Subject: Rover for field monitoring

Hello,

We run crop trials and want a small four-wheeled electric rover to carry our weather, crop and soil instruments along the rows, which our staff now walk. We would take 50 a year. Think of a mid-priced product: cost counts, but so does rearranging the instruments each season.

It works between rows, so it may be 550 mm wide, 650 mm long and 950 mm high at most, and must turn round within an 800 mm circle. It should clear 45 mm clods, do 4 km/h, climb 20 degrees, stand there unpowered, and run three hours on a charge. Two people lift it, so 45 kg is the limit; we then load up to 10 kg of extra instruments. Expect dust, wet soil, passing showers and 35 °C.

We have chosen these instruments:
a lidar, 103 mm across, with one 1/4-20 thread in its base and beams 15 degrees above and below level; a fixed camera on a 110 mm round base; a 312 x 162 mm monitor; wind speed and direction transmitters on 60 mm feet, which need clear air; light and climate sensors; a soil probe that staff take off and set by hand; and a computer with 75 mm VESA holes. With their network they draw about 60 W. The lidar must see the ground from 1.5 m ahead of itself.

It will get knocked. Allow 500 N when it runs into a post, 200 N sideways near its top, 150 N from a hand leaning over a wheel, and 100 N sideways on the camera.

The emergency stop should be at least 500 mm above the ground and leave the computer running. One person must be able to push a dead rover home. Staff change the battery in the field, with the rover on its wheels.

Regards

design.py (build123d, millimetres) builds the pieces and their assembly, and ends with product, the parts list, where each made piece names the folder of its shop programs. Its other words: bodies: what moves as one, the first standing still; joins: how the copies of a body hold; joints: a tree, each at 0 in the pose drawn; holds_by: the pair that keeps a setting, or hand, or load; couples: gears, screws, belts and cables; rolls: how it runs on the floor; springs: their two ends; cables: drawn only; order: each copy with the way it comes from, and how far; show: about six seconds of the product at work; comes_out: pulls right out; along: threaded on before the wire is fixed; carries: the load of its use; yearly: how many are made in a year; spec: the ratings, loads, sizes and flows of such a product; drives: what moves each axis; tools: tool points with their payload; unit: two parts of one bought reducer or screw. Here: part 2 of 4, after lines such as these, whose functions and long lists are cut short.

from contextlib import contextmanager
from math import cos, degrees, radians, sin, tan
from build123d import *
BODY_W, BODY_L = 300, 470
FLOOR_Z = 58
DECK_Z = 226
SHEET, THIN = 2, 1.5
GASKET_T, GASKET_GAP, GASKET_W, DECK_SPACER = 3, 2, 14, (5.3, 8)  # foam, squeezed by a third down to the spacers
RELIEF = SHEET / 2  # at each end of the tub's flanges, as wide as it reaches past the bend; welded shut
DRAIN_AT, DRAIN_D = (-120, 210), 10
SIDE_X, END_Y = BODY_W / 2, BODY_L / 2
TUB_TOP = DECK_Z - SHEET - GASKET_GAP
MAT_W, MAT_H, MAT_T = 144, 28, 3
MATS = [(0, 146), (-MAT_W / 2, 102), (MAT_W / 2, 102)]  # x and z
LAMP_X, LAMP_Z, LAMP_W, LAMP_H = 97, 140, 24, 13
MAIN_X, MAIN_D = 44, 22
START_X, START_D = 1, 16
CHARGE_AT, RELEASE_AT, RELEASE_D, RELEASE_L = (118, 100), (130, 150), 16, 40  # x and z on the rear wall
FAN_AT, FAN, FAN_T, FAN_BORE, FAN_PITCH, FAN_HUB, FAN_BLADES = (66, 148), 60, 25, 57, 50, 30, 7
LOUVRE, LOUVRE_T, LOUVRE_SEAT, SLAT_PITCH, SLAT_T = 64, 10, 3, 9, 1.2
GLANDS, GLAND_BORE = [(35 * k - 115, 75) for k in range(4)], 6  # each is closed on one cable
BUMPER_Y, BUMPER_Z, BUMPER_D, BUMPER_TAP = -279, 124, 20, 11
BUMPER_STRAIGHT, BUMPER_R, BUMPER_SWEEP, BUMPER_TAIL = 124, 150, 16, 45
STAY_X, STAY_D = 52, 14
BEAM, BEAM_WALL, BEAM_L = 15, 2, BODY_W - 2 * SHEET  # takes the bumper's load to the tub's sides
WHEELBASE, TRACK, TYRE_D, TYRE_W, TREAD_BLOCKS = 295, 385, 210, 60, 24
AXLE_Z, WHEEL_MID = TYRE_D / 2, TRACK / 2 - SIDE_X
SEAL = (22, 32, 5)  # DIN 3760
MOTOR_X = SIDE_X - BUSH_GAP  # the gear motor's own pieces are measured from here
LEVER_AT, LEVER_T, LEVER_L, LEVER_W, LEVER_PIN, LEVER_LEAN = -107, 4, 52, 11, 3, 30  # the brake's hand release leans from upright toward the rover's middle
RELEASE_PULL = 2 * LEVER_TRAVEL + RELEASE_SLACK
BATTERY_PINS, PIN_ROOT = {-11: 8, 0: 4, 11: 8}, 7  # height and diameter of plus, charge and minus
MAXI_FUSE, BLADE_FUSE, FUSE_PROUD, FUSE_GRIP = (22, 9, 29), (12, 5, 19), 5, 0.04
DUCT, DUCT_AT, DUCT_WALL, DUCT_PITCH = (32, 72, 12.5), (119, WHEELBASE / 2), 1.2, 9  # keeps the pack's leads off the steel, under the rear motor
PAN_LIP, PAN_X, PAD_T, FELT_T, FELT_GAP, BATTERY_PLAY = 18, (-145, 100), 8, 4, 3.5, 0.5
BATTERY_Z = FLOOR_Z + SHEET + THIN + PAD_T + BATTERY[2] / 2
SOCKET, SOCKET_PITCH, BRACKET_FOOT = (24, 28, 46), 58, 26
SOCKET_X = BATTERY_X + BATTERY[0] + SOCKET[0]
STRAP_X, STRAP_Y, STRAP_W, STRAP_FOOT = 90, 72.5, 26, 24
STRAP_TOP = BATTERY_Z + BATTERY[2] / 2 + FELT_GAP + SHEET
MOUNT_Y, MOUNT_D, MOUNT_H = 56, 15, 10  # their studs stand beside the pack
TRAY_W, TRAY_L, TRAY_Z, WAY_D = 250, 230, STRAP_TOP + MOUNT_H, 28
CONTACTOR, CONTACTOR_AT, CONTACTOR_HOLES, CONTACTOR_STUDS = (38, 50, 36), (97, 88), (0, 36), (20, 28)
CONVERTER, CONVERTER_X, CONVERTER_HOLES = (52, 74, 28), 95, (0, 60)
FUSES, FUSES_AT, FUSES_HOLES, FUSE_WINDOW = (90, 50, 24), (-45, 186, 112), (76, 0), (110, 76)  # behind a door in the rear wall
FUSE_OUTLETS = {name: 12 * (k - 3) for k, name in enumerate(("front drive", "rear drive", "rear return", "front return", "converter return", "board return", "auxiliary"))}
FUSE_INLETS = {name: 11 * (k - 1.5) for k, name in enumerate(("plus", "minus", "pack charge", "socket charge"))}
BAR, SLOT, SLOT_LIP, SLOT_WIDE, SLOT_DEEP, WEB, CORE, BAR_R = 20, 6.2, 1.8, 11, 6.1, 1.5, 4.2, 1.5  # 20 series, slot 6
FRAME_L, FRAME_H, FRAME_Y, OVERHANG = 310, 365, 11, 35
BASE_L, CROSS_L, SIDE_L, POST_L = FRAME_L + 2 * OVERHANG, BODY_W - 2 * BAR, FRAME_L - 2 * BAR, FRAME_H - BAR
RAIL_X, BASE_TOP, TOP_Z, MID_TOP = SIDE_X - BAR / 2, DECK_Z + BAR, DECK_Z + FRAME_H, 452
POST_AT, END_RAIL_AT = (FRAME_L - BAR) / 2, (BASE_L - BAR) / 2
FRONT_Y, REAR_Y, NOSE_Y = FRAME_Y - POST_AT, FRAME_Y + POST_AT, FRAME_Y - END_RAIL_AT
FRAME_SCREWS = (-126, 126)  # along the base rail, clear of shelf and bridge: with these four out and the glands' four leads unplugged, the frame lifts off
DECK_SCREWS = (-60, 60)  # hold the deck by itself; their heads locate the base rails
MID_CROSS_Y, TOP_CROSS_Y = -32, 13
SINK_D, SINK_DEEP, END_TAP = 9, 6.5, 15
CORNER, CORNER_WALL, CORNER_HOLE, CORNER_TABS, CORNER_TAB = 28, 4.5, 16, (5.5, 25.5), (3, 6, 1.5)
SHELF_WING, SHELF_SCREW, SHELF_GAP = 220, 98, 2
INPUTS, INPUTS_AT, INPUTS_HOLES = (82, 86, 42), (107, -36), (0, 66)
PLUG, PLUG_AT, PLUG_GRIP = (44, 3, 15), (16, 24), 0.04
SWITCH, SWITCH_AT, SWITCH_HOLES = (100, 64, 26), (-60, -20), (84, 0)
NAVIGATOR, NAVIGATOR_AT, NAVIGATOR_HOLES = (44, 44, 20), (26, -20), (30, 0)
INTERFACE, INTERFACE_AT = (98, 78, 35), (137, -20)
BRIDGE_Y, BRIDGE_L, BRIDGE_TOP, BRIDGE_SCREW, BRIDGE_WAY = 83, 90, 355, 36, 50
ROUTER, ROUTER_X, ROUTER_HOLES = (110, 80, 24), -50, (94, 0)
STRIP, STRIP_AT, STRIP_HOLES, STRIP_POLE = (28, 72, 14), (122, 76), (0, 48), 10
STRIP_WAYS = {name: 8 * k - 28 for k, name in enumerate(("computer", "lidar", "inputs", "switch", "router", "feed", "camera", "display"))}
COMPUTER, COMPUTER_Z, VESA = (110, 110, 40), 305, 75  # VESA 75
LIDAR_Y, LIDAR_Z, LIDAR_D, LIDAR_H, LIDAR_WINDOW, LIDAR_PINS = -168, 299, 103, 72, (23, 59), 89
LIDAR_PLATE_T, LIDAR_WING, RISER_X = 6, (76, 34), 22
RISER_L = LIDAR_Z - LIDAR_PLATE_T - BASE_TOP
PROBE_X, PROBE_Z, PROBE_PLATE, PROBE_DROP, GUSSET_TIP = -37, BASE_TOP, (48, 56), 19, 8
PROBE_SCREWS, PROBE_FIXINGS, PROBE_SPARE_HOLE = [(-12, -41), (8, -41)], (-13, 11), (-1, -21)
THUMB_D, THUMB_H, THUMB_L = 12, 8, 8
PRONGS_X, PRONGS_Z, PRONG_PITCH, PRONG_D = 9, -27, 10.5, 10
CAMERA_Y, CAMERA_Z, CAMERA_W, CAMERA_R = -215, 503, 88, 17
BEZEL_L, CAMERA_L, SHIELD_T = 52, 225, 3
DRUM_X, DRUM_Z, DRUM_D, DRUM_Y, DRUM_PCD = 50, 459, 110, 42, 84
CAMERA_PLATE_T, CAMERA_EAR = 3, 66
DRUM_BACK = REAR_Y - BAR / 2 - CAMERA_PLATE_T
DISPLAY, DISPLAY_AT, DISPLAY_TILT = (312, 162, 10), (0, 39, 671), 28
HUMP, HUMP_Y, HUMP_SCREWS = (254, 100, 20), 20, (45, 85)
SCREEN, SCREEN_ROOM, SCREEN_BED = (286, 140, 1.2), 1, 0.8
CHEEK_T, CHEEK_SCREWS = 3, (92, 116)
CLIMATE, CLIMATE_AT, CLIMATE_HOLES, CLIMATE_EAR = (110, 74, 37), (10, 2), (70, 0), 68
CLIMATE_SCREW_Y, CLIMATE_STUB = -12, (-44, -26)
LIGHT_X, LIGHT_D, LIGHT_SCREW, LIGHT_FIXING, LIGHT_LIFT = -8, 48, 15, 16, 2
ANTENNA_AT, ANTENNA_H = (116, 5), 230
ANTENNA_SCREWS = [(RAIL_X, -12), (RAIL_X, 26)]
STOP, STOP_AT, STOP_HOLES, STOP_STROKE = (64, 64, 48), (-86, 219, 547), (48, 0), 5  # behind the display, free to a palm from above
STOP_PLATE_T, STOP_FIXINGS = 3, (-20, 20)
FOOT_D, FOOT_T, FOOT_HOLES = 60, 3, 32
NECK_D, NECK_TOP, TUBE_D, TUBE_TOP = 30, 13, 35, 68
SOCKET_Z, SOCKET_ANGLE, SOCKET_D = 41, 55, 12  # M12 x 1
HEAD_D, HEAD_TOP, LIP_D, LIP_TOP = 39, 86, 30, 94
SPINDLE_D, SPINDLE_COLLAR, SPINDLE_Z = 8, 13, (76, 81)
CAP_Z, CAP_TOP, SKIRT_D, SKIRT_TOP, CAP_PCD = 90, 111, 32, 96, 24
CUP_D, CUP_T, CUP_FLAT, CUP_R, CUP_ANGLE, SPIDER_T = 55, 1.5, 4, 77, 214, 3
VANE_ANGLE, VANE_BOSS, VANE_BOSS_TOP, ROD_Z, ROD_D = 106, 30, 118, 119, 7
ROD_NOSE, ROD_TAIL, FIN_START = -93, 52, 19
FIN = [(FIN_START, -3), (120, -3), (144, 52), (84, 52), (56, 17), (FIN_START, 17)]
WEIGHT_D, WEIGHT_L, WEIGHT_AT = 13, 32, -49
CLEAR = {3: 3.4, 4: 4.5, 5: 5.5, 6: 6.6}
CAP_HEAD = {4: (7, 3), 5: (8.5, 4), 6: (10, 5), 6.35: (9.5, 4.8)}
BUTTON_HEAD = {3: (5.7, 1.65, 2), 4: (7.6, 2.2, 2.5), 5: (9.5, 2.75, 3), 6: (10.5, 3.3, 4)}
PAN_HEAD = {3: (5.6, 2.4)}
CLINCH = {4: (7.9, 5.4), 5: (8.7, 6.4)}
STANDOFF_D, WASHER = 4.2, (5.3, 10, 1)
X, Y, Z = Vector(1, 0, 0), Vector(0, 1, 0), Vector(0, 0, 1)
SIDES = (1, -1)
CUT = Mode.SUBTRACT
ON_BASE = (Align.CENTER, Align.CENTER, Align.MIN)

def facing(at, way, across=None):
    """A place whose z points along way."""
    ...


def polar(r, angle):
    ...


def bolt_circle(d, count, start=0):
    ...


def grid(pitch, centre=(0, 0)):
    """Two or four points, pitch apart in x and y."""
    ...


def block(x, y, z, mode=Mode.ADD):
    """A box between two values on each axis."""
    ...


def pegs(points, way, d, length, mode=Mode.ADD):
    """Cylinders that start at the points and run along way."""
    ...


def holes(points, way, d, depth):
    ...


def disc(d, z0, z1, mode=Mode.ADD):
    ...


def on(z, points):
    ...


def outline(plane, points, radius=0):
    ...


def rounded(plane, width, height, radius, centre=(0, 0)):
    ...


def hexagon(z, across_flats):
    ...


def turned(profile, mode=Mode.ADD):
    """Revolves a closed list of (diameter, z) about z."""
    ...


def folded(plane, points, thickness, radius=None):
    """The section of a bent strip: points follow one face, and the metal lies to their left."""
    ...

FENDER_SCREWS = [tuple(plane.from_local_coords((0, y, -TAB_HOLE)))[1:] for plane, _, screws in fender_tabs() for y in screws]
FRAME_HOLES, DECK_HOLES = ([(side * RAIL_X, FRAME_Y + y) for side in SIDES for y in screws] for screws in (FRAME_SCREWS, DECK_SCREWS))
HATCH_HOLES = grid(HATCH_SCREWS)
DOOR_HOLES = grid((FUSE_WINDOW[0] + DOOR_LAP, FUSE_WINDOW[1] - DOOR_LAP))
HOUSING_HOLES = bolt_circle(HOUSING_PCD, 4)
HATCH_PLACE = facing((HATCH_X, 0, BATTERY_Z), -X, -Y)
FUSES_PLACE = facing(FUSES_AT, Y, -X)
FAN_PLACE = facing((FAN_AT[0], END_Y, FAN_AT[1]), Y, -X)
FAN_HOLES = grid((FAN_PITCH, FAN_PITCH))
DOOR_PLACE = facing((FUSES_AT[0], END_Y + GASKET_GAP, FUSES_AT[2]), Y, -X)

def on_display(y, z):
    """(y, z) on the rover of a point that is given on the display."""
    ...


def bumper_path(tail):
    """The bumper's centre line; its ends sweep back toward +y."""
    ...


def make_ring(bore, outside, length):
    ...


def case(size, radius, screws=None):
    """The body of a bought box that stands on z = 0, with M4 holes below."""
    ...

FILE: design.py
def make_contactor():
    with BuildPart() as contactor:
        case(CONTACTOR, 5, CONTACTOR_HOLES)
        pegs(on(CONTACTOR[2], grid(CONTACTOR_STUDS)), Z, 10, 8)  # one pole for each driver
        block((2, 14), (-CONTACTOR[1] / 2 - 4, 0), (22, 30))  # socket for coil, mirror contact and precharge
    return contactor.part


def make_fuse_block():
    """Its inlets face -x and its outlets +y. One bus bar joins the plus inlet to the two drivers' fuses and the auxiliary one; the charging fuse stands apart."""
    w, h, t = FUSES
    with BuildPart() as fuses:
        case(FUSES, 3, FUSES_HOLES)
        for x, (_, wide, high), proud in ((-32, MAXI_FUSE, 14), (-14, MAXI_FUSE, 14), (8, BLADE_FUSE, 10), (26, BLADE_FUSE, 10)):  # 40 A, 40 A, 7.5 A and 10 A
            with Locations((x, 0, t)):
                Box(wide, high, proud, align=ON_BASE)
        pegs([(x, h / 2, t / 2) for x in FUSE_OUTLETS.values()], Y, 8, 3)
        pegs([(-w / 2, y, t / 2) for y in FUSE_INLETS.values()], -X, 8, 3)
    return fuses.part


def make_converter():
    with BuildPart() as converter:
        case(CONVERTER, 3, CONVERTER_HOLES)
        with Locations((0, 0, CONVERTER[2])):
            with GridLocations(7, 1, 6, 1):
                Box(3.5, CONVERTER[1], 12, mode=CUT)
    return converter.part


# ---------------------------------------------------------------- frame
def bar_outline():
    """One point after the other round the extrusion; a third number is a corner radius."""
    half, skew = BAR / 2, WEB / 2 ** 0.5
    slot = [(SLOT / 2, half), (SLOT / 2, half - SLOT_LIP), (SLOT_WIDE / 2, half - SLOT_LIP), (SLOT_WIDE / 2, SLOT_WIDE / 2 + skew), (half - SLOT_DEEP - skew, half - SLOT_DEEP)]
    side, points = [(half, half, BAR_R), *slot, *[(-x, y) for x, y in slot[::-1]]], []
    for _ in range(4):
        points += side
        side = [(-y, x, *r) for x, y, *r in side]
    return points


def bar_section():
    with BuildSketch() as section:
        Polygon(*[point[:2] for point in bar_outline()], align=None)
        fillet([v for v in section.vertices() if abs(v.X) + abs(v.Y) > BAR - 0.1], BAR_R)
        Circle(CORE / 2, mode=CUT)
    return section.sketch


def sunk_screws(heights, way):
    """Counterbored M5 holes across a bar, with the heads toward way."""
    mouths = [way * (BAR / 2) + Z * z for z in heights]
    holes(mouths, -way, CLEAR[5], BAR)
    holes(mouths, -way, SINK_D, SINK_DEEP)


def tapped_bar(length):
    with BuildPart() as bar:
        extrude(bar_section(), length / 2, both=True)
        for s in SIDES:
            holes([(0, 0, s * length / 2)], -s * Z, 5, END_TAP)
    return bar.part


def make_cross_rail():
    return tapped_bar(CROSS_L)


def make_camera_rail():
    """+y is up on the rover; one screw draws the camera down on it"""
    with BuildPart() as rail:
        extrude(bar_section(), CROSS_L / 2, both=True)
        sunk_screws([0], -Y)
    return rail.part


def make_side_rail():
    return tapped_bar(SIDE_L)


def make_riser():
    with BuildPart() as riser:
        extrude(bar_section(), RISER_L / 2, both=True)
    return riser.part


def make_post():
    with BuildPart() as post:
        extrude(bar_section(), POST_L / 2, both=True)
        holes([(0, 0, -POST_L / 2)], Z, 5, END_TAP)
        sunk_screws([(POST_L - BAR) / 2], Y)
    return post.part


def make_base_rail():
    """+y is up on the rover, and +x outward."""
    with BuildPart() as rail:
        extrude(bar_section(), BASE_L / 2, both=True)
        sunk_screws(FRAME_SCREWS, Y)
        sunk_screws((-POST_AT, *DECK_SCREWS, POST_AT), -Y)
        sunk_screws((-END_RAIL_AT, END_RAIL_AT), X)
    return rail.part


def make_plate_bracket():
    """2028 die-cast bracket; its legs run along x and z, and the one along z has its tabs for the slot."""
    length, width, height = CORNER_TAB
    with BuildPart() as bracket:
        extrude(outline(Plane.XZ, [(0, 0), (CORNER, 0), (CORNER, CORNER_WALL), (CORNER_WALL, CORNER), (0, CORNER)]), 9.8, both=True)
        block((CORNER_WALL, CORNER), (-7.3, 7.3), (CORNER_WALL, CORNER), CUT)
        holes([(CORNER_HOLE, 0, 0)], Z, CLEAR[5], CORNER_WALL)
        holes([(0, 0, CORNER_HOLE)], X, CLEAR[5], CORNER_WALL)
        with Locations(*[(-height / 2, 0, z) for z in CORNER_TABS]):
            Box(height, width, length)
    return bracket.part


def make_corner_bracket():
    """The same with tabs on both legs."""
    with BuildPart() as bracket:
        add(make_plate_bracket())
        with Locations(*[(x, 0, -CORNER_TAB[2] / 2) for x in CORNER_TABS]):
            Box(*CORNER_TAB)
    return bracket.part


def make_slot_nut():
    """It lies along x, and the bar's face is z = 0; its sprung ball bears on the slot's floor and keeps it where it is put."""
    half = [(2.95, -0.8), (2.95, -SLOT_LIP), (5, -SLOT_LIP), (5, -3.4), (3.2, -5.3)]
    with BuildPart() as nut:
        extrude(outline(Plane.YZ.offset(-5), half + [(-y, z) for y, z in half[::-1]]), 14, dir=X)
        block((5, 9), (-5, 5), (-SLOT_LIP, 0), CUT)
        disc(5, -6, 0, CUT)
        with Locations((6, 0, 1.5 - SLOT_DEEP)):
            Sphere(1.5)
    return nut.part


# ---------------------------------------------------------------- shelves and boxes
SHELF_UNITS = [("Input module", INPUTS_AT, INPUTS_HOLES), ("Network switch", SWITCH_AT, SWITCH_HOLES), ("Navigation unit", NAVIGATOR_AT, NAVIGATOR_HOLES)]
SHELF_HOLES = grid((2 * RAIL_X, 2 * SHELF_SCREW), (0, FRAME_Y))
BRIDGE_UNITS = [("Router", (ROUTER_X, BRIDGE_Y), ROUTER_HOLES), ("Terminal strip", STRIP_AT, STRIP_HOLES)]


def make_shelf():
    with BuildPart() as shelf:
        with BuildSketch():
            with Locations((0, FRAME_Y)):
                RectangleRounded(BODY_W, SHELF_WING, 3)
                RectangleRounded(CROSS_L - 2 * SHELF_GAP, BASE_L - 2 * BAR - 2 * SHELF_GAP, 3)
            with Locations((Vector(GLANDS[0]) + GLANDS[-1]) / 2):
                SlotCenterToCenter(GLANDS[-1][0] - GLANDS[0][0], 28, mode=CUT)
        extrude(amount=SHEET)
        holes(on(0, SHELF_HOLES), Z, CLEAR[5], SHEET)
        holes(on(0, [point for _, at, pitch in SHELF_UNITS for point in grid(pitch, at)]), Z, CLEAR[4], SHEET)
    return shelf.part


def make_bridge():
    """The upper shelf; its top is z = 0, and its legs screw to the outsides of the base rails."""
    x, foot = SIDE_X + SHEET, DECK_Z + 2 - BRIDGE_TOP
    with BuildPart() as bridge:
        extrude(folded(Plane.XZ, [(x, foot), (x, 0), (-x, 0), (-x, foot)], SHEET), BRIDGE_L / 2, both=True)
        holes([(-x, s * BRIDGE_SCREW, DECK_Z + BAR / 2 - BRIDGE_TOP) for s in SIDES], X, CLEAR[5], 2 * x)
        holes([(x, y, z) for y, z in grid((VESA, VESA), (0, COMPUTER_Z - BRIDGE_TOP))], -X, CLEAR[4], SHEET)
        holes([(u, v - BRIDGE_Y, 0) for _, at, pitch in BRIDGE_UNITS for u, v in grid(pitch, at)], -Z, CLEAR[4], SHEET)
        holes([(BRIDGE_WAY, 0, 0)], -Z, WAY_D, SHEET)  # cable way
    return bridge.part


def screw_heads(points, way, d, height=1):
    """The cross-recessed heads of a bought unit's own screws."""
    pegs(points, way, d, height)
    with Locations(*[facing(Vector(point) + way * height, way) for point in points]):
        Box(0.6 * d, 0.16 * d, height, mode=CUT)
        Box(0.16 * d, 0.6 * d, height, mode=CUT)


def make_input_module():
    with BuildPart() as module:
        case(INPUTS, 2, INPUTS_HOLES)
        block((INPUTS[0] / 2, INPUTS[0] / 2 + 1.5), (-34, -4), (14, 26))  # side socket
        with Locations(*[(INPUTS[0] / 2 + 1.5, y, 20) for y in (-28, -19, -10)]):
            Box(5, 6, 7, mode=CUT)
        block((PLUG_AT[0] - PLUG[0] / 2, PLUG_AT[0] + PLUG[0] / 2), (-INPUTS[1] / 2, PLUG[1] - INPUTS[1] / 2), (PLUG_AT[1], PLUG_AT[1] + PLUG[2]), CUT)
    return module.part


def make_terminal_plug():
    """Eight-way screw terminal; its back is y = 3."""
    with BuildPart() as plug:
        block((-PLUG[0] / 2, PLUG[0] / 2 + PLUG_GRIP), (-14, PLUG[1]), (0, PLUG[2]))
        chamfer(plug.edges().filter_by(Axis.X).group_by(Axis.Z)[-1].sort_by(Axis.Y)[0], 3)
        holes([(5 * k - 17.5, -6, 15) for k in range(8)], -Z, 3.5, 3)
        holes([(5 * k - 17.5, -14, 6) for k in range(8)], Y, 3.5, 4)
    return plug.part


def make_network_switch():
    with BuildPart() as switch:
        case(SWITCH, 3, SWITCH_HOLES)
        for k in range(5):
            block((17 * k - 41, 17 * k - 27), (-SWITCH[1] / 2, -SWITCH[1] / 2 + 3), (9, 21), CUT)
    return switch.part


def make_navigation_unit():
    with BuildPart() as unit:
        case(NAVIGATOR, 4, NAVIGATOR_HOLES)
    return unit.part


def make_router():
    with BuildPart() as router:
        case(ROUTER, 3, ROUTER_HOLES)
        pegs([(ROUTER[0] / 2, 20, 12)], X, 7, 8)  # antenna socket
    return router.part


def make_terminal_strip():
    """Each way but the feed has a mini blade fuse."""
    with BuildPart() as strip:
        case(STRIP, 1, STRIP_HOLES)
        holes([(s * STRIP_POLE, y, STRIP[2]) for s in SIDES for y in STRIP_WAYS.values()], -Z, 6, 3)
        with Locations(*[(0, y, STRIP[2]) for name, y in STRIP_WAYS.items() if name != "feed"]):
            Box(11, 3.8, 6, align=ON_BASE)
    return strip.part


def make_interface_box():
    with BuildPart() as box:
        case((*INTERFACE[:2], INTERFACE[2] - 4), 6)
        pegs([(0, -INTERFACE[1] / 2, 14)], -Y, 10, 8)  # lidar cable gland
    return box.part


def make_interface_lid():
    with BuildPart() as lid:
        case((*INTERFACE[:2], 4), 6)
        fillet(lid.edges().group_by(Axis.Z)[-1], 2)
        extrude(rounded(Plane.XY.offset(4), INTERFACE[0] - 8, INTERFACE[1] - 8, 3), -0.5, mode=CUT)
        corners = grid((INTERFACE[0] - 16, INTERFACE[1] - 16))
        holes(on(4, corners), -Z, 6.5, 2.5)
        screw_heads(on(1.5, corners), Z, 5, 1.5)
    return lid.part


def make_computer():
    """Fanless computer; it hangs on z = 0, with y up."""
    w, h, t = COMPUTER
    with BuildPart() as computer:
        case(COMPUTER, 3, (VESA, VESA))
        with Locations((0, 0, t)):
            with GridLocations(1, 4, 1, 25):
                Box(w, 1.6, 2, mode=CUT)
        for s in SIDES:
            with Locations(*[(0, s * h / 2, 12 + 4 * k) for k in range(7)]):
                Box(w, 2, 1.6, mode=CUT)
            for y in (-38, -18, 2):
                block((s * w / 2, s * (w / 2 - 3)), (y, y + 14), (9, 17), CUT)  # ports
            holes([(s * w / 2, 34, 13)], -s * X, 8, 2)
            screw_heads([(s * w / 2, y, z) for y, z in grid((h - 14, t - 12), (0, t / 2))], s * X, 4.5)
            with Locations((s * (w / 2 - 3), 0, t)):  # seam of the end panel
                Box(0.6, h, 2, mode=CUT)
    return computer.part


# ---------------------------------------------------------------- lidar and probe
LIDAR_BRACKET_HOLES = [(s * RISER_X, NOSE_Y - BAR / 2 - CORNER_HOLE - LIDAR_Y) for s in SIDES]
LIDAR_DOWELS = grid((0, LIDAR_PINS))


def make_lidar_plate():
    with BuildPart() as plate:
        with BuildSketch():
            Circle(LIDAR_D / 2 - 0.5)
            with Locations((LIDAR_WING[0] / 2, -13)):
                RectangleRounded(*LIDAR_WING, 2)
            with Locations((58, -19)):
                SlotOverall(22, 6.5, mode=CUT)
        extrude(amount=LIDAR_PLATE_T)
        disc(7, 0, LIDAR_PLATE_T, CUT)
        holes(on(0, LIDAR_BRACKET_HOLES), Z, 5, LIDAR_PLATE_T)
        holes(on(0, LIDAR_DOWELS), Z, 4, LIDAR_PLATE_T)
    return plate.part


def make_lidar_base():
    with BuildPart() as base:
        disc(LIDAR_D, 0, LIDAR_WINDOW[0])
        chamfer(base.edges().sort_by(Axis.Z)[0], 1.5)
        disc(LIDAR_D - 8, 14, LIDAR_WINDOW[0], CUT)
        disc(15, 14, 40)  # spindle with the rotary coupling
        disc(6.35, 0, 8, CUT)  # 1/4-20 UNC
        holes(on(0, LIDAR_DOWELS), Z, 4.1, 6)
        pegs([(*polar(LIDAR_D / 2 - 2, 50), 9)], (*polar(1, 50), 0), 10, 12)
    return base.part


def make_lidar_window():
    with BuildPart() as window:
        disc(LIDAR_D - 2, *LIDAR_WINDOW)
        disc(LIDAR_D - 7, *LIDAR_WINDOW, CUT)
    return window.part


def make_lidar_cap():
    with BuildPart() as cap:
        disc(LIDAR_D, LIDAR_WINDOW[1], LIDAR_H)
        fillet(cap.edges().sort_by(Axis.Z)[-1], 2)
        disc(LIDAR_D - 8, LIDAR_WINDOW[1], LIDAR_H - 4, CUT)
    return cap.part


def make_lidar_stator():
    with BuildPart() as stator:
        disc(44, 14, 20)
        disc(15, 14, 20, CUT)
        with Locations((0, 0, 17)):
            with PolarLocations(19, 9):
                Box(10, 3, 6, mode=CUT)
    return stator.part


def make_lidar_magnets():
    with BuildPart() as ring:
        disc(54, 14.05, 20.5)
        disc(45, 14, 20.5, CUT)
    return ring.part


def make_lidar_head():
    """Lasers, receivers and their two lenses"""
    with BuildPart() as head:
        disc(86, 20.5, 24)
        block((-28, 28), (-24, 28), (24, 58))
        pegs([(s * 14, -24, 40) for s in SIDES], -Y, 25, 10)
        disc(86, 58, LIDAR_H - 4.05)
        disc(15.05, 14, 41, CUT)
    return head.part


def make_probe_bracket():
    """Its back is y = 0 and its top z = 0; a gusset is folded down on the +x side."""
    (width, reach), notch = PROBE_PLATE, 2 * SHEET + RELIEF
    side = width / 2
    with BuildPart() as bracket:
        extrude(folded(Plane.YZ.offset(-side), [(0, -PROBE_DROP), (0, 0), (-reach, 0)], SHEET), width - notch, dir=X)
        extrude(folded(Plane.XZ.offset(notch), [(side, -PROBE_DROP), (side, 0), (side - 2 * notch, 0)], SHEET), reach - notch, dir=-Y)
        extrude(outline(Plane.YZ.offset(side), [(-2 * notch, -PROBE_DROP), (-reach, -GUSSET_TIP), (-reach, -PROBE_DROP)]), SHEET, dir=-X, mode=CUT)
        holes([(x, 0, -BAR / 2) for x in PROBE_FIXINGS], -Y, CLEAR[5], SHEET)
        holes(on(0, PROBE_SCREWS), -Z, CLEAR[4], SHEET)
        holes(on(0, [PROBE_SPARE_HOLE]), -Z, 7, SHEET)
    return bracket.part


def make_soil_probe():
    """Carried under its bracket with the sleeved prongs toward -y; it is taken off and set in the soil by hand."""
    prongs = [(PRONGS_X + PRONG_PITCH * (k - 1.5), PRONGS_Z + 2.5, 34) for k in range(4)] + [(PRONGS_X + PRONG_PITCH * (k - 1), PRONGS_Z - 7.5, 30) for k in range(3)]
    with BuildPart() as probe:
        extrude(rounded(Plane.XZ.offset(42), 3 * PRONG_PITCH + 2, 14, 3, (PRONGS_X, PRONGS_Z)), 14)
        block((-7, 14), (-49, -33), (PRONGS_Z, -SHEET))  # its neck and foot
        block((-18, 14), (-49, -33), (-12, -SHEET))
        for x, z, length in prongs:
            pegs([(x, -44, z)], -Y, PRONG_D - 2, 14)
            pegs([(x, -58, z)], -Y, PRONG_D, length)
        holes(on(-SHEET, PROBE_SCREWS), -Z, 4, 8)
    return probe.part


def make_thumb_screw():
    with BuildPart() as screw:
        turned([(0, -THUMB_L), (4, -THUMB_L), (4, 0), (8, 0), (8, THUMB_H / 2), (THUMB_D, THUMB_H / 2), (THUMB_D, THUMB_H), (0, THUMB_H)])
        with PolarLocations(THUMB_D / 2, 16):
            Box(0.6, 0.6, 2 * THUMB_H, rotation=(0, 0, 45), mode=CUT)
    return screw.part


# ---------------------------------------------------------------- camera; its face is y = 0, and it looks toward -y
DRUM_AT = (DRUM_X, DRUM_Z - CAMERA_Z)
DRUM_HOLES = bolt_circle(DRUM_PCD, 4)
SHIELD_BOSS = (0, MID_CROSS_Y - CAMERA_Y, MID_TOP + SHIELD_T - CAMERA_Z)


def camera_section(y, grow=0):
    return rounded(Plane.XZ.offset(-y), CAMERA_W + 2 * grow, CAMERA_W + 2 * grow, CAMERA_R + grow)


def make_camera_bezel():
    with BuildPart() as bezel:
        loft([camera_section(0, -2), camera_section(BEZEL_L)])
        fillet(bezel.edges().group_by(Axis.Y)[0], 3)
        extrude(camera_section(0, -8), -3, mode=CUT)
        holes([(s * 18, 16, CAMERA_W / 2) for s in SIDES], -Z, 5, 4)
    return bezel.part


CAMERA_LAMPS = [(s * 25, 0, 25) for s in SIDES]


def make_camera_window():
    with BuildPart() as window:
        extrude(camera_section(1, -8), -2)
        holes([(0, 0, -2)], Y, 34, 3)
        holes(CAMERA_LAMPS, Y, 13, 3)
        holes([(x, 0, z) for s in SIDES for x, z in ((s * 28, -3), (s * 24, -25))], Y, 11, 2)
        extrude(rounded(Plane.XZ, 32, 11, 3, (0, 27)), -1.6, mode=CUT)  # infrared panel
        holes([(0, 0, -28)], Y, 4, 2)  # daylight sensor
        with BuildSketch(Plane.XZ):  # groove round the lens
            with Locations((0, -2)):
                Circle(21.5)
                Circle(20, mode=CUT)
        extrude(amount=-1.6, mode=CUT)
    return window.part


def make_camera_lens():
    with BuildPart() as lens:
        pegs([(0, 3, -2)], -Y, 34, 2.5)
        pegs([(0, 1, -2)], -Y, 44, 2)
        holes([(0, 0.5, -2)], -Y, 32, 2)
    return lens.part


def make_camera_lamp():
    with BuildPart() as lamp:
        pegs([(0, 3, 0)], -Y, 13, 3)
        fillet(lamp.edges().sort_by(Axis.Y)[0], 2)
    return lamp.part


def make_camera_housing():
    neck = DRUM_Y - CAMERA_Y
    with BuildPart() as housing:
        extrude(camera_section(BEZEL_L), BEZEL_L - CAMERA_L)
        fillet(housing.edges().group_by(Axis.Y)[-1], 10)
        extrude(rounded(Plane.XY.offset(CAMERA_W / 2), 40, 56, 5, (0, 140)), 12)  # mounting foot
        loft([rounded(Plane.XZ.offset(-CAMERA_L + 25), 60, 64, 22, (22, -8)), rounded(Plane.XZ.offset(-neck), 80, 80, 36, DRUM_AT)])
        pegs([SHIELD_BOSS], Z, 16, 6)
        holes([SHIELD_BOSS], Z, 5, 10)
    return housing.part


def make_camera_shield():
    """The sun shield, which lies below since the camera hangs upside down."""
    drop = CAMERA_Z - MID_TOP
    with BuildPart() as shield:
        extrude(rounded(Plane.XZ.offset(10), CAMERA_W + 2 * SHIELD_T, 2 * drop, CAMERA_R + SHIELD_T), -CAMERA_L + 18)
        extrude(rounded(Plane.XZ.offset(10), CAMERA_W, 2 * (drop - SHIELD_T), CAMERA_R), -CAMERA_L, mode=CUT)
        extrude(outline(Plane.YZ, [(-10, -38), (BEZEL_L, -12), (BEZEL_L + 12, -2), (CAMERA_L, -2), (CAMERA_L, 60), (-10, 60)]), 60, both=True, mode=CUT)
        holes([SHIELD_BOSS], -Z, CLEAR[5], SHIELD_T)
        for s in SIDES:  # a groove below each edge
            holes([(s * (CAMERA_W / 2 + SHIELD_T + 0.4), BEZEL_L + 10, -10)], Y, 2, CAMERA_L)
    return shield.part


def make_camera_base():
    """Round wall base of the fixed camera, with its collar; z runs from its front to the flange."""
    d, length = DRUM_D, DRUM_BACK - DRUM_Y
    with BuildPart() as base:
        turned([(0, 0), (d - 14, 0), (d - 2, 5), (d - 2, 14), (d - 8, 14), (d - 8, 17), (d, 17), (d, 30), (d - 4, 33), (d - 4, 46), (d, 52), (d, length), (0, length)])
        holes(on(length, DRUM_HOLES), -Z, 5, 10)
    return base.part


CAMERA_EARS = [(s * CAMERA_EAR, MID_TOP - BAR / 2 - DRUM_Z) for s in SIDES]


def make_camera_plate():
    with BuildPart() as plate:
        with BuildSketch():
            Circle(DRUM_D / 2 - 2)
            with Locations((0, CAMERA_EARS[0][1])):
                SlotCenterToCenter(2 * CAMERA_EAR, BAR)
            with Locations((0, 15)):
                Circle(10, mode=CUT)
        extrude(amount=CAMERA_PLATE_T)
        holes(on(0, DRUM_HOLES + CAMERA_EARS), Z, CLEAR[5], CAMERA_PLATE_T)
    return plate.part


# ---------------------------------------------------------------- on the top rails
HUMP_MID = -DISPLAY[2] - HUMP[2] / 2
SCREEN_FLOOR = -SCREEN[2] - SCREEN_BED
CHEEK_HOLES = [on_display(y, HUMP_MID) for y in HUMP_SCREWS]


def screen_shape(z, grow=0):
    return rounded(Plane.XY.offset(z), SCREEN[0] + 2 * grow, SCREEN[1] + 2 * grow, 1, (0, DISPLAY[1] / 2))


def make_display():
    """Its upper edge lies on x, and its screen faces +z."""
    w, h, t = DISPLAY
    with BuildPart() as display:
        extrude(rounded(Plane.XY, w, h, 3, (0, h / 2)), -t)
        extrude(rounded(Plane.XY.offset(-t), *HUMP[:2], 3, (0, HUMP_Y + HUMP[1] / 2)), -HUMP[2])
        extrude(screen_shape(0, SCREEN_ROOM), SCREEN_FLOOR, mode=CUT)
        for s in SIDES:
            holes([(s * HUMP[0] / 2, y, HUMP_MID) for y in HUMP_SCREWS], -s * X, 4, 8)
        holes([(12 * k, HUMP_Y + 12, -t - HUMP[2]) for k in range(-9, 10)], Z, 4, 2)  # vents
        holes([(s * 85, HUMP_Y, HUMP_MID) for s in SIDES], Y, 5, 2)
        for s in SIDES:
            holes([(s * w / 2, y, -t / 2) for y in (20, h / 2, h - 20)], -s * X, 3.5, 2)
    return display.part


def make_screen():
    with BuildPart() as screen:
        extrude(screen_shape(0), -SCREEN[2])
    return screen.part


def make_screen_bed():
    with BuildPart() as bed:
        extrude(screen_shape(SCREEN_FLOOR), SCREEN_BED)
        extrude(screen_shape(SCREEN_FLOOR, -5), SCREEN_BED, mode=CUT)
    return bed.part


def make_display_cheek():
    """Drawn in the rover's y and z."""
    foot = TOP_Z - BAR + 1
    corners = [(CHEEK_SCREWS[0] - 10, foot), (CHEEK_SCREWS[1] + 20, foot), on_display(112, -12), on_display(30, -12), on_display(30, -29)]
    with BuildPart() as cheek:
        extrude(outline(Plane.XY, corners, 3), CHEEK_T, dir=Z)
        holes([(y, TOP_Z - BAR / 2, 0) for y in CHEEK_SCREWS], Z, CLEAR[5], CHEEK_T)
        holes(on(0, CHEEK_HOLES), Z, CLEAR[4], CHEEK_T)
    return cheek.part


CLIMATE_SCREWS = grid(CLIMATE_HOLES, (0, CLIMATE_SCREW_Y))
CLIMATE_EARS = grid((2 * CLIMATE_EAR, 0), (0, TOP_CROSS_Y - CLIMATE_AT[1]))


def make_climate_plate():
    with BuildPart() as plate:
        with BuildSketch():
            RectangleRounded(CLIMATE[0] + 4, CLIMATE[1] + 4, 5)
            with Locations((0, CLIMATE_EARS[0][1])):
                SlotCenterToCenter(2 * CLIMATE_EAR, BAR)
        extrude(amount=SHEET)
        holes(on(0, CLIMATE_EARS), Z, CLEAR[5], SHEET)
        holes(on(0, CLIMATE_SCREWS), Z, CLEAR[4], SHEET)
        holes(on(0, [CLIMATE_STUB]), Z, 16, SHEET)
    return plate.part


def make_climate_box():
    w, l, h = CLIMATE
    with BuildPart() as box:
        case((w - 6, l - 6, h), 5)
        fillet(box.edges().group_by(Axis.Z)[-1], 3)
        case((w + 4, l + 2, 14), 5)
        holes(on(0, CLIMATE_SCREWS), Z, 4, 8)
        pegs(on(0, [CLIMATE_STUB]), -Z, 14, 24)  # sintered sensing head
        pegs([(3 - w / 2, -12, 24)], -X, 14, 16)  # gland
        pegs([(-12 - w / 2, -12, 24)], X, 17, 7)  # its cap nut
        extrude(rounded(Plane.XZ.offset(l / 2 - 3), 22, 17, 2, (-12, 24)), 1)  # vent panel
        holes([(-12, 2 - l / 2, 24)], Y, 6, 3)
    return box.part


def make_light_bracket():
    """Its origin is on the rail's top, over the slot."""
    y = -BAR / 2 - SHEET
    with BuildPart() as bracket:
        extrude(folded(Plane.YZ, [(BAR / 2 + 4, LIGHT_LIFT + SHEET), (y, LIGHT_LIFT + SHEET), (y, -34)], SHEET), 28, both=True)
        fillet(bracket.edges().filter_by(Axis.Y).group_by(Axis.Z)[0], 24)
        holes([(s * LIGHT_FIXING, y, -BAR / 2) for s in SIDES], Y, CLEAR[5], SHEET)
        holes([(s * LIGHT_SCREW, 0, LIGHT_LIFT) for s in SIDES], Z, CLEAR[3], SHEET)
    return bracket.part


def make_light_sensor():
    with BuildPart() as sensor:
        turned([(0, 0), (LIGHT_D, 0), (LIGHT_D, 8), (LIGHT_D - 4, 10), (28, 10), (28, 25), (25, 27), (0, 27)])
        holes([(s * LIGHT_SCREW, 0, 0) for s in SIDES], Z, 3, 7)
    return sensor.part


def make_antenna_plate():
    """Steel corner plate for the antenna's magnet; its origin is under the antenna."""
    x, y = ANTENNA_AT
    with BuildPart() as plate:
        extrude(outline(Plane.XY, [(SIDE_X - x, -26), (SIDE_X - x, 30), (12, 30), (-17, 17), (-17, -13), (12, -26)], 3), SHEET, dir=Z)
        holes([(u - x, v - y, 0) for u, v in ANTENNA_SCREWS], Z, CLEAR[5], SHEET)
    return plate.part


def make_antenna():
    coil = [(d, 110 + 2.2 * k) for k, d in enumerate((7, 9) * 5 + (7,))]
    with BuildPart() as antenna:
        turned([(0, 0), (30, 0), (30, 5), (12, 13), (7, 22), (5, 46), (2, 48), (2, 108), *coil, (2, 134), (2, ANTENNA_H - 5), (4, ANTENNA_H - 4), (4, ANTENNA_H), (0, ANTENNA_H)])
    return antenna.part


def make_stop_bracket():
    """Its back is y = 0, on the rear top rail, and the stop station stands on z = 0"""
    y, slot = STOP_AT[1] - REAR_Y - BAR / 2, TOP_Z - BAR / 2 - STOP_AT[2]
    with BuildPart() as bracket:
        extrude(folded(Plane.YZ, [(0, slot + 7), (0, -STOP_PLATE_T), (y + STOP[1] / 2, -STOP_PLATE_T)], STOP_PLATE_T), STOP[0] / 2, both=True)
        fillet(bracket.edges().filter_by(Axis.Z).group_by(Axis.Y)[-1], 6)
        holes([(x, 0, slot) for x in STOP_FIXINGS], Y, CLEAR[5], STOP_PLATE_T)
        holes(on(0, grid(STOP_HOLES, (0, y))), -Z, CLEAR[4], STOP_PLATE_T)
    return bracket.part


def make_stop_box():
    """Its socket faces -x"""
    top = STOP[2]
    with BuildPart() as box:
        case(STOP, 6, STOP_HOLES)
        fillet(box.edges().group_by(Axis.Z)[-1], 3)
        disc(29, top, top + 9)
        pegs([(-STOP[0] / 2, 0, STOP[2] / 3)], -X, SOCKET_D, 12)
        disc(18.1, top, top + 9, CUT)
        disc(22.1, top - 3 - STOP_STROKE, top, CUT)
    return box.part


def make_stop_button():
    """The mushroom; z = 0 is the top of its box"""
    rim = 9 + STOP_STROKE
    with BuildPart() as button:
        turned([(0, -3), (22, -3), (22, 0), (18, 0), (18, rim), (38, rim), (38, rim + 6), (28, rim + 11), (0, rim + 12)])
    return button.part


# ---------------------------------------------------------------- wind sensors, two sealed and calibrated transmitters
FOOT_SCREWS = grid((FOOT_HOLES, FOOT_HOLES))
SOCKET_WAY = Vector(*polar(1, SOCKET_ANGLE))
SPIDER_SCREWS = bolt_circle(CAP_PCD, 3)


def make_sensor_body():
    with BuildPart() as body:
        turned([(0, 0), (FOOT_D, 0), (FOOT_D, FOOT_T), (NECK_D, FOOT_T), (NECK_D, NECK_TOP), (TUBE_D, NECK_TOP), (TUBE_D, TUBE_TOP), (0, TUBE_TOP)])
        pegs([(0, 0, SOCKET_Z)], SOCKET_WAY, 18, TUBE_D / 2)
        disc(TUBE_D - 8, NECK_TOP + 3, TUBE_TOP, CUT)
        holes(on(0, FOOT_SCREWS), Z, CLEAR[5], FOOT_T)
        holes([(0, 0, SOCKET_Z)], SOCKET_WAY, SOCKET_D, TUBE_D)
    return body.part

def make_sensor_head():
    with BuildPart() as head:
        turned([(0, TUBE_TOP), (HEAD_D - 2, TUBE_TOP), (HEAD_D, TUBE_TOP + 1), (HEAD_D, HEAD_TOP - 1), (HEAD_D - 2, HEAD_TOP), (LIP_D, HEAD_TOP), (LIP_D, LIP_TOP), (0, LIP_TOP)])
        disc(SPINDLE_D + 0.05, SPINDLE_Z[0], LIP_TOP, CUT)
        disc(SPINDLE_COLLAR + 0.05, SPINDLE_Z[0] - 0.05, SPINDLE_Z[1] + 0.05, CUT)
    return head.part


def make_cup_cap():
    """With its spindle; the skirt overlaps the head's lip."""
    with BuildPart() as cap:
        turned([(0, CAP_TOP), (HEAD_D - 2, CAP_TOP), (HEAD_D, CAP_TOP - 1), (HEAD_D, CAP_Z + 1), (HEAD_D - 2, CAP_Z), (SKIRT_D, CAP_Z), (SKIRT_D, SKIRT_TOP), (0, SKIRT_TOP)])
        disc(SPINDLE_D, SPINDLE_Z[0], SKIRT_TOP)
        disc(SPINDLE_COLLAR, *SPINDLE_Z)
    return cap.part


def make_vane_cap():
    with BuildPart() as cap:
        add(make_cup_cap())
        turned([(0, CAP_TOP), (VANE_BOSS, CAP_TOP), (VANE_BOSS, VANE_BOSS_TOP - 2), (VANE_BOSS - 4, VANE_BOSS_TOP), (0, VANE_BOSS_TOP)])
        block((-ROD_D / 2, ROD_D / 2), (-HEAD_D, HEAD_D), (ROD_Z - ROD_D / 2, VANE_BOSS_TOP), CUT)
    return cap.part


def make_cup():
    """The middle of its mouth is the origin, and it opens toward +z."""
    r = CUP_D / 2
    pole = ((r - CUP_T) ** 2 - CUP_FLAT ** 2) ** 0.5
    with BuildPart() as cup:
        with BuildSketch(Plane.XZ):
            Circle(r)
            Circle(r - CUP_T, mode=CUT)
            with Locations((0, -pole)):
                Rectangle(2 * CUP_FLAT, CUP_T, align=(Align.CENTER, Align.MAX))
            Rectangle(r, pole + CUP_T, align=(Align.MIN, Align.MAX), mode=Mode.INTERSECT)
        revolve(axis=Axis.Z)
    return cup.part


def make_spider():
    tip = CUP_R - CUP_D / 2 + 4
    arm = [polar(15, -60), (tip - 10, -8), (tip, -11), (tip, -0.5), (tip - 10, -0.5)]
    with BuildPart() as spider:
        with BuildSketch():
            Polygon(*[Vector(*point).rotate(Axis.Z, 120 * k) for k in range(3) for point in arm], align=None)
            with PolarLocations(CUP_R, 3):
                Circle(CUP_D / 2, mode=CUT)
        extrude(amount=SPIDER_T)
        screw_heads(on(SPIDER_T, SPIDER_SCREWS), Z, 6, 1.5)
    return spider.part


def make_vane_rod():
    """Along z, with y up."""
    with BuildPart() as rod:
        turned([(0, ROD_NOSE), (2, ROD_NOSE), (ROD_D, ROD_NOSE + 6), (ROD_D, ROD_TAIL), (0, ROD_TAIL)])
        block((-THIN / 2, THIN / 2), (-ROD_D, ROD_D), (FIN_START, ROD_TAIL), CUT)
    return rod.part


def make_vane_fin():
    with BuildPart() as fin:
        with BuildSketch() as shape:
            Polygon(*FIN, align=None)
            fillet([v for v in shape.vertices() if v.Y > 0 or v.X > ROD_TAIL], 6)
        extrude(amount=THIN)
    return fin.part


def make_vane_weight():
    with BuildPart() as weight:
        disc(WEIGHT_D, 0, WEIGHT_L)
        screw_heads([(0, WEIGHT_D / 2 - 1, WEIGHT_L / 2)], Y, 5.5, 4)
        disc(ROD_D, 0, WEIGHT_L, CUT)
    return weight.part


def make_sensor_socket():
    with BuildPart() as socket:
        disc(SOCKET_D, -5, 11)
        extrude(hexagon(0, 14), 3)
    return socket.part


def make_sensor_plug():
    with BuildPart() as plug:
        turned([(SOCKET_D, 4), (16, 4), (16, 13), (13, 14), (13, 30), (15, 30), (15, 36), (9, 38), (9, 44), (0, 44), (0, 11.5), (SOCKET_D, 11.5)])
    return plug.part


# ---------------------------------------------------------------- standard parts
def make_cap_screw(d, length):
    head, key = CAP_HEAD[d]
    with BuildPart() as screw:
        turned([(0, -length), (0.76 * d, -length), (d, 0.12 * d - length), (d, 0), (head, 0), (head, 0.9 * d), (head - 0.16 * d, d), (0, d)])
        extrude(hexagon(d, key), -0.55 * d, mode=CUT)
    return screw.part


def make_button_screw(d, length):
    head, height, key = BUTTON_HEAD[d]
    with BuildPart() as screw:
        with BuildSketch(Plane.XZ):
            with BuildLine():
                side = Polyline((0.4 * d, height), (0, height), (0, -length), (0.38 * d, -length), (d / 2, 0.12 * d - length), (d / 2, 0), (head / 2, 0), (head / 2, 0.15 * height))
                RadiusArc(side @ 0, side @ 1, 0.6 * head)
            make_face()
        revolve(axis=Axis.Z)
        extrude(hexagon(height, key), -0.6 * height, mode=CUT)
    return screw.part


def make_pan_screw(d, length):
    head, height = PAN_HEAD[d]
    with BuildPart() as screw:
        turned([(0, -length), (d, -length), (d, 0), (head, 0), (head, 0.45 * height), (0.6 * head, height), (0, height)])
        with Locations((0, 0, height)):
            Box(d, 0.25 * d, height, mode=CUT)
            Box(0.25 * d, d, height, mode=CUT)
    return screw.part


def make_clinch_nut(d):
    body, shank = CLINCH[d]
    with BuildPart() as nut:
        turned([(d, -0.9), (shank, -0.9), (shank, 0), (body, 0), (body, 2), (d, 2)])
    return nut.part


def make_lock_nut():
    """ISO 10511 M4"""
    with BuildPart() as nut:
        extrude(hexagon(0, 7), 3.2)
        turned([(4, 3.2), (6.6, 3.2), (5.6, 5), (4, 5)])
        disc(4, 0, 5, CUT)
    return nut.part


def make_thin_nut():
    """ISO 4035 M5"""
    with BuildPart() as nut:
        extrude(hexagon(0, 8), 2.7)
        disc(5, 0, 2.7, CUT)
    return nut.part


def make_grommet():
    with BuildPart() as grommet:
        turned([(WAY_D - 6, -2), (WAY_D + 3, -2), (WAY_D + 3, 0), (WAY_D, 0), (WAY_D, SHEET), (WAY_D + 3, SHEET), (WAY_D + 3, SHEET + 2), (WAY_D - 6, SHEET + 2)])
    return grommet.part


def make_drain_valve():
    """Its slit lips let water out of the tub and none in"""
    with BuildPart() as valve:
        turned([(0, -5), (4, -5), (DRAIN_D - 2, -1.5), (DRAIN_D + 4, -1.5), (DRAIN_D + 4, 0), (DRAIN_D, 0), (DRAIN_D, SHEET), (DRAIN_D + 2, SHEET), (DRAIN_D, SHEET + 1), (6, SHEET + 1), (6, -1), (0, -4)])
    return valve.part


def make_pin(d, length):
    with BuildPart() as pin:
        disc(d, 0, length)
        chamfer(pin.edges().filter_by(GeomType.CIRCLE), 0.2)
    return pin.part


def make_bearing(bore, outside, width, inner):
    race = bore + 0.32 * (outside - bore)
    return make_ring(bore, race, width) if inner else make_ring(race + 0.05, outside, width)


def make_lip_seal():
    bore, outside, width = SEAL
    with BuildPart() as seal:
        turned([(outside, 0), (outside, width), (bore + 1, width), (bore, 2), (bore + 2, 1), (bore + 3, width - 1.2), (outside - 2.4, width - 1.2), (outside - 2.4, 0)])
    return seal.part


def make_panel_nut(d):
    with BuildPart() as nut:
        extrude(hexagon(0, d + 3), 3)
        disc(d, 0, 3, CUT)
    return nut.part


def make_push_button(d):
    with BuildPart() as button:
        turned([(0, -26), (d - 2, -26), (d - 2, -14), (d, -14), (d, 0), (d + 3, 0), (d + 3, 1), (d + 1, 2.5), (d - 3, 2.5), (d - 3, 1.5), (d - 4, 1.5), (d - 4, 3), (0, 3)])
    return button.part


def make_main_switch():
    with BuildPart() as switch:
        add(make_push_button(MAIN_D))
        with BuildSketch():
            RegularPolygon(MAIN_D / 2 + 2, 6, major_radius=False)
            Circle(MAIN_D / 2, mode=CUT)
        extrude(amount=2)
    return switch.part


def make_release_body():
    """The sleeve of the brake release; both cables leave its end"""
    with BuildPart() as body:
        turned([(0, -RELEASE_L), (RELEASE_D - 2, -RELEASE_L), (RELEASE_D - 2, -14), (RELEASE_D, -14), (RELEASE_D, 0), (RELEASE_D + 4, 0), (RELEASE_D + 4, 2), (0, 2)])
        disc(7.1, -10, 2, CUT)
        disc(10.1, -14 - RELEASE_PULL, -10, CUT)
    return body.part


def make_release_knob():
    """Pulled and given a quarter turn, it holds all four brakes off"""
    with BuildPart() as knob:
        turned([(0, -14 - RELEASE_PULL), (10, -14 - RELEASE_PULL), (10, -10 - RELEASE_PULL), (7, -10 - RELEASE_PULL), (7, 2), (12, 2), (12, 10), (30, 12), (30, 15), (26, 17), (0, 17)])
    return knob.part


def make_charge_socket():
    with BuildPart() as socket:
        turned([(0, -16), (12, -16), (12, -14), (START_D, -14), (START_D, 0), (19, 0), (19, 2), (START_D, 2), (START_D, 8), (13, 8), (13, 2), (0, 2)])
    return socket.part


def make_socket_cap():
    with BuildPart() as cap:
        disc(START_D + 4, 2, 10)
        fillet(cap.edges().sort_by(Axis.Z)[-1], 1.5)
        disc(START_D, 2, 8, CUT)
    return cap.part


def make_gland():
    with BuildPart() as gland:
        turned([(GLAND_BORE, -8), (16, -8), (16, 0), (15.2, 0), (15.2, 5.5), (21.2, 5.5), (21.2, 19), (15.2, 25), (GLAND_BORE, 25)])
        extrude(hexagon(0, 19), 3.5)
        disc(GLAND_BORE, -8, 25, CUT)
    return gland.part


def make_lamp():
    """Its flange sticks to z = 0 from below."""
    with BuildPart() as lamp:
        extrude(rounded(Plane.XY, LAMP_W + 12, LAMP_H + 3, 2), -8)
        extrude(rounded(Plane.XY, LAMP_W, LAMP_H, 2), SHEET + 1)
    return lamp.part


# ---------------------------------------------------------------- assembly, in the order of work
# Screws into metal, but for the probe's, go in with medium threadlocker, which no join names
PLACES, BODIES, JOINS, BENCH, SLOT_NUTS = {}, {"chassis": []}, [], [[]], {}


def copy(piece, place, body="chassis"):
    PLACES.setdefault(piece, []).append(place)
    name = f"{piece}-{len(PLACES[piece])}"
    BODIES.setdefault(body, []).append(name)
    return name


def step(names, way=None, travel=40, **how):
    BENCH[-1].append({"put": names, **({"from": list(Vector(way).normalized()), "travel": travel} if way else {}), **how})
    return names


def put(piece, place, way=None, travel=40, body="chassis", **how):
    return step([copy(piece, place, body)], way, travel, **how)[0]


def put_all(piece, points, way, travel=20, body="chassis"):
    """Several copies whose z points along way, from where they come."""
    return step([copy(piece, facing(point, way), body) for point in points], way, travel)


def screw(piece, points, way, body="chassis", clear=20):
    return put_all(piece, points, way, float(piece.split("x")[-1]) + clear, body)


def join(how, first, *others):
    JOINS.extend([first, other, how] for other in others)


@contextmanager
def aside(name, way=None, travel=40, **how):
    """What is put inside is built apart, and then goes in as one."""
    BENCH.append([])
    yield
    steps = BENCH.pop()
    BENCH[-1].append({"group": name, "steps": steps})
    step([f"@{name}"], way, travel, **how)


def at(place, *point):
    return (place * Pos(*point)).position


def bar(piece, middle, along, length, way=None, travel=40, across=None, **how):
    """A length of extrusion, loaded from one end with the slot nuts that it will need."""
    name = copy(piece, facing(middle, along, across or (X if along != X else Y)))
    with aside(f"{name} with nuts", way, travel, **how):
        step([name])
        SLOT_NUTS[name] = (step([], along, length + 15), along)
    return name


def slot_screws(rail, points, way, grip, piece="Button screw M5x8", **how):
    """Screws through grip into slot nuts; the points lie on the bar's face."""
    nuts, along = SLOT_NUTS[rail]
    nuts += [copy("Slot nut", facing(point, way, along)) for point in points]
    if grip == SHEET:  # a washer keeps the tip off the slot's floor
        put_all("Washer M5", [Vector(point) + way * grip for point in points], way, 10)
        grip += WASHER[2]
    screw(piece, [Vector(point) + way * grip for point in points], way, **how)


def bracket_screw(rail, point, way):
    slot_screws(rail, [point], way, CORNER_WALL, "Cap screw M5x10")


def corner(point, first, along_first, second, along_second):
    """A corner bracket between two bars that stand already."""
    point = Vector(point)
    put("Corner bracket", facing(point, along_second, along_first), along_first + along_second, 20)
    bracket_screw(first, point + along_first * CORNER_HOLE, along_second)
    bracket_screw(second, point + along_second * CORNER_HOLE, along_first)


def span(piece, middle, along, length, ends, side, approach):
    """A rail between two bars. The brackets go on these first, toward side, and carry the rail by their tabs while it is screwed on."""
    corners = {s: Vector(middle) + along * (s * length / 2) + side * (BAR / 2) for s in SIDES}
    for s, point in corners.items():
        put("Corner bracket", facing(point, side, -s * along), -s * along, 20)
        bracket_screw(ends[s], point + side * CORNER_HOLE, -s * along)
    rail = bar(piece, middle, along, length, path=[list(side * -2), list(approach * 40)])
    for s, point in corners.items():
        bracket_screw(rail, point - along * (s * CORNER_HOLE), side)
    return rail


def clinch(d, sheet, points, way):
    join("press", sheet, *put_all(f"Clinch nut M{d}", points, way, 25))


def stand_on(units, z):
    """Boxes on a shelf whose top is at z, screwed on from below."""
    names = []
    for piece, (x, y), pitch in units:
        names.append(put(piece, Pos(x, y, z) * Rot(0, 0, 180 * (piece == "Motor driver" and y > 0)), Z))
        screw("Button screw M4x8", on(z - SHEET, grid(pitch, (x, y))), -Z)
    return names


def fit_body():
    floor = FLOOR_Z + SHEET
    tub = put("Tub", Pos(0, 0, FLOOR_Z))
    pan = put("Battery pan", Pos(0, 0, floor), path=[[0, 0, 10], [0, -300, 0]])
    plate = put("Fuse plate", Pos(*FUSES_AT[:2], floor), Z, 200)
    with aside("socket bracket", Z):
        bracket = put("Socket bracket", Pos(SOCKET_X, 0, floor) * Rot(0, 0, 90))
        clinch(4, bracket, [(SOCKET_X + SHEET, 0, BATTERY_Z + s * SOCKET_PITCH / 2) for s in SIDES], X)
    straps = []
    for s in SIDES:
        with aside(f"strap {len(straps) + 1}", Z, 200):
            straps.append(put("Battery strap", Pos(s * STRAP_X, 0, floor)))
            clinch(4, straps[-1], on(STRAP_TOP - SHEET, grid((0, 2 * MOUNT_Y), (s * STRAP_X, 0))), -Z)
    beam = put("Bumper beam", Pos(0, SHEET - END_Y + BEAM / 2, BUMPER_Z), -Y)
    front = put("Front wall", Pos(0, -END_Y, floor), -Y, 80)
    rear = put("Rear wall", Pos(0, END_Y, floor) * Rot(0, 0, 180), Y, 80)
    join("weld", tub, front, rear, beam, pan, plate, bracket, *straps)  # tight MIG seams at walls, ears and bend reliefs, fillets at the beam, spot welds on the floor
    join("weld", front, beam)
    clinch(4, tub, [at(HATCH_PLACE, x, y, -GASKET_GAP - SHEET) for x, y in HATCH_HOLES], X)
    clinch(4, rear, [at(DOOR_PLACE, x, y, -GASKET_GAP - SHEET) for x, y in DOOR_HOLES], -Y)
    join("glue", pan, put("Battery pad", Pos(0, 0, floor + THIN), path=[[0, 0, 20], [-300, 0, 0]]))
    for s, strap in zip(SIDES, straps):
        nuts = [copy("Clinch nut M5", facing((x, y, TUB_TOP - SHEET), -Z)) for x, y in FRAME_HOLES + DECK_HOLES if x * s > 0]
        join("press", tub, *step(nuts, path=[[0, 0, -10], [-40 * s, 0, 0], [0, 0, 40]]))
        clinch(4, tub, [(s * (SIDE_X - SHEET), y, z) for y, z in FENDER_SCREWS], -s * X)
        clinch(5, tub, [(s * (SIDE_X - SHEET), e * WHEELBASE / 2 + u, AXLE_Z + v) for e in SIDES for u, v in HOUSING_HOLES], -s * X)
        join("glue", strap, put("Strap pad", Pos(s * STRAP_X, 0, STRAP_TOP - SHEET - FELT_T), -Z, 20))
        join("glue", front, put("Lamp", facing((s * LAMP_X, SHEET - END_Y, LAMP_Z), -Y, X), Y, 20))
    with aside("bumper", -Y):
        place = Pos(0, BUMPER_Y, BUMPER_Z)
        rod = put("Bumper bar", place)
        put("Bumper sleeve", place, along=rod)
        path = bumper_path(BUMPER_TAIL)
        for end, way in ((path @ 0, -(path % 0)), (path @ 1, path % 1)):
            join("glue", rod, put("Bumper cap", place * facing(end, way), way, 20))
        step([copy("Bumper stay", facing((s * STAY_X, -END_Y, BUMPER_Z), -Y, X)) for s in SIDES], Y, 20)
    screw("Cap screw M6x60", [(s * STAY_X, SHEET - END_Y + BEAM, BUMPER_Z) for s in SIDES], Y)
    for x, z in MATS:
        join("glue", front, put("Grille mat", facing((x, SHEET - END_Y + MAT_T, z), -Y, X), Y, 25))
    for s in SIDES:
        put("Fender", Pos(s * SIDE_X, 0, 0) * Rot(0, 0, 90 - 90 * s), s * X)
        screw("Button screw M4x8", [(s * (SIDE_X + SHEET), y, z) for y, z in FENDER_SCREWS], s * X)
    return tub, {-1: front, 1: rear}


WHEELS = {"front left": (1, -1), "front right": (-1, -1), "rear left": (1, 1), "rear right": (-1, 1)}


def fit_supply(tub):
    """What sits on the floor and in the rear wall."""
    put("Drain valve", Pos(*DRAIN_AT, FLOOR_Z), -Z, 20)
    join("glue", tub, put("Cable duct", Pos(*DUCT_AT, FLOOR_Z + SHEET), path=[[0, 0, 20], [-20, 0, 0], [0, 0, 200]]))
    step([copy("Battery socket", Pos(SOCKET_X, 0, BATTERY_Z))] + [copy("Power pin" if z else "Charge pin", Pos(SOCKET_X, 0, BATTERY_Z + z)) for z in BATTERY_PINS], -X)
    screw("Button screw M4x10", [(SOCKET_X - 4, 0, BATTERY_Z + s * SOCKET_PITCH / 2) for s in SIDES], -X)
    put("Fuse block", FUSES_PLACE, Y, 60)
    screw("Button screw M4x8", [at(FUSES_PLACE, x, y, -SHEET) for x, y in grid(FUSES_HOLES)], -Y)
    for (x, z), parts in ((CHARGE_AT, {"Charge socket": "chassis", "Socket cap": "chassis"}), (RELEASE_AT, {"Release body": "chassis", "Release knob": "brake release"})):
        place = facing((x, END_Y, z), Y)
        step([copy(piece, place, body) for piece, body in parts.items()], Y, 50)
        put("Panel nut M16", place * Pos(0, 0, -SHEET - 3), path=[[0, -RELEASE_L - 10, 0], [-30, 0, 0], [0, 0, 150]])
    inside = FAN_PLACE * Pos(0, 0, -SHEET)
    step([copy("Fan frame", inside), copy("Fan rotor", inside, "fan")], -Y)
    put("Fan louvre", FAN_PLACE, Y)
    screw("Cap screw M4x35", [at(FAN_PLACE, x, y, LOUVRE_SEAT) for x, y in FAN_HOLES], Y)
    put_all("Lock nut M4", [at(inside, x, y, -FAN_T) for x, y in FAN_HOLES], -Y)


def lever_place(side, end):
    return facing((side * (MOTOR_X + LEVER_AT), end * WHEELBASE / 2, AXLE_Z), side * X, side * Y) * Rot(0, 0, 90 + LEVER_LEAN * side * end)
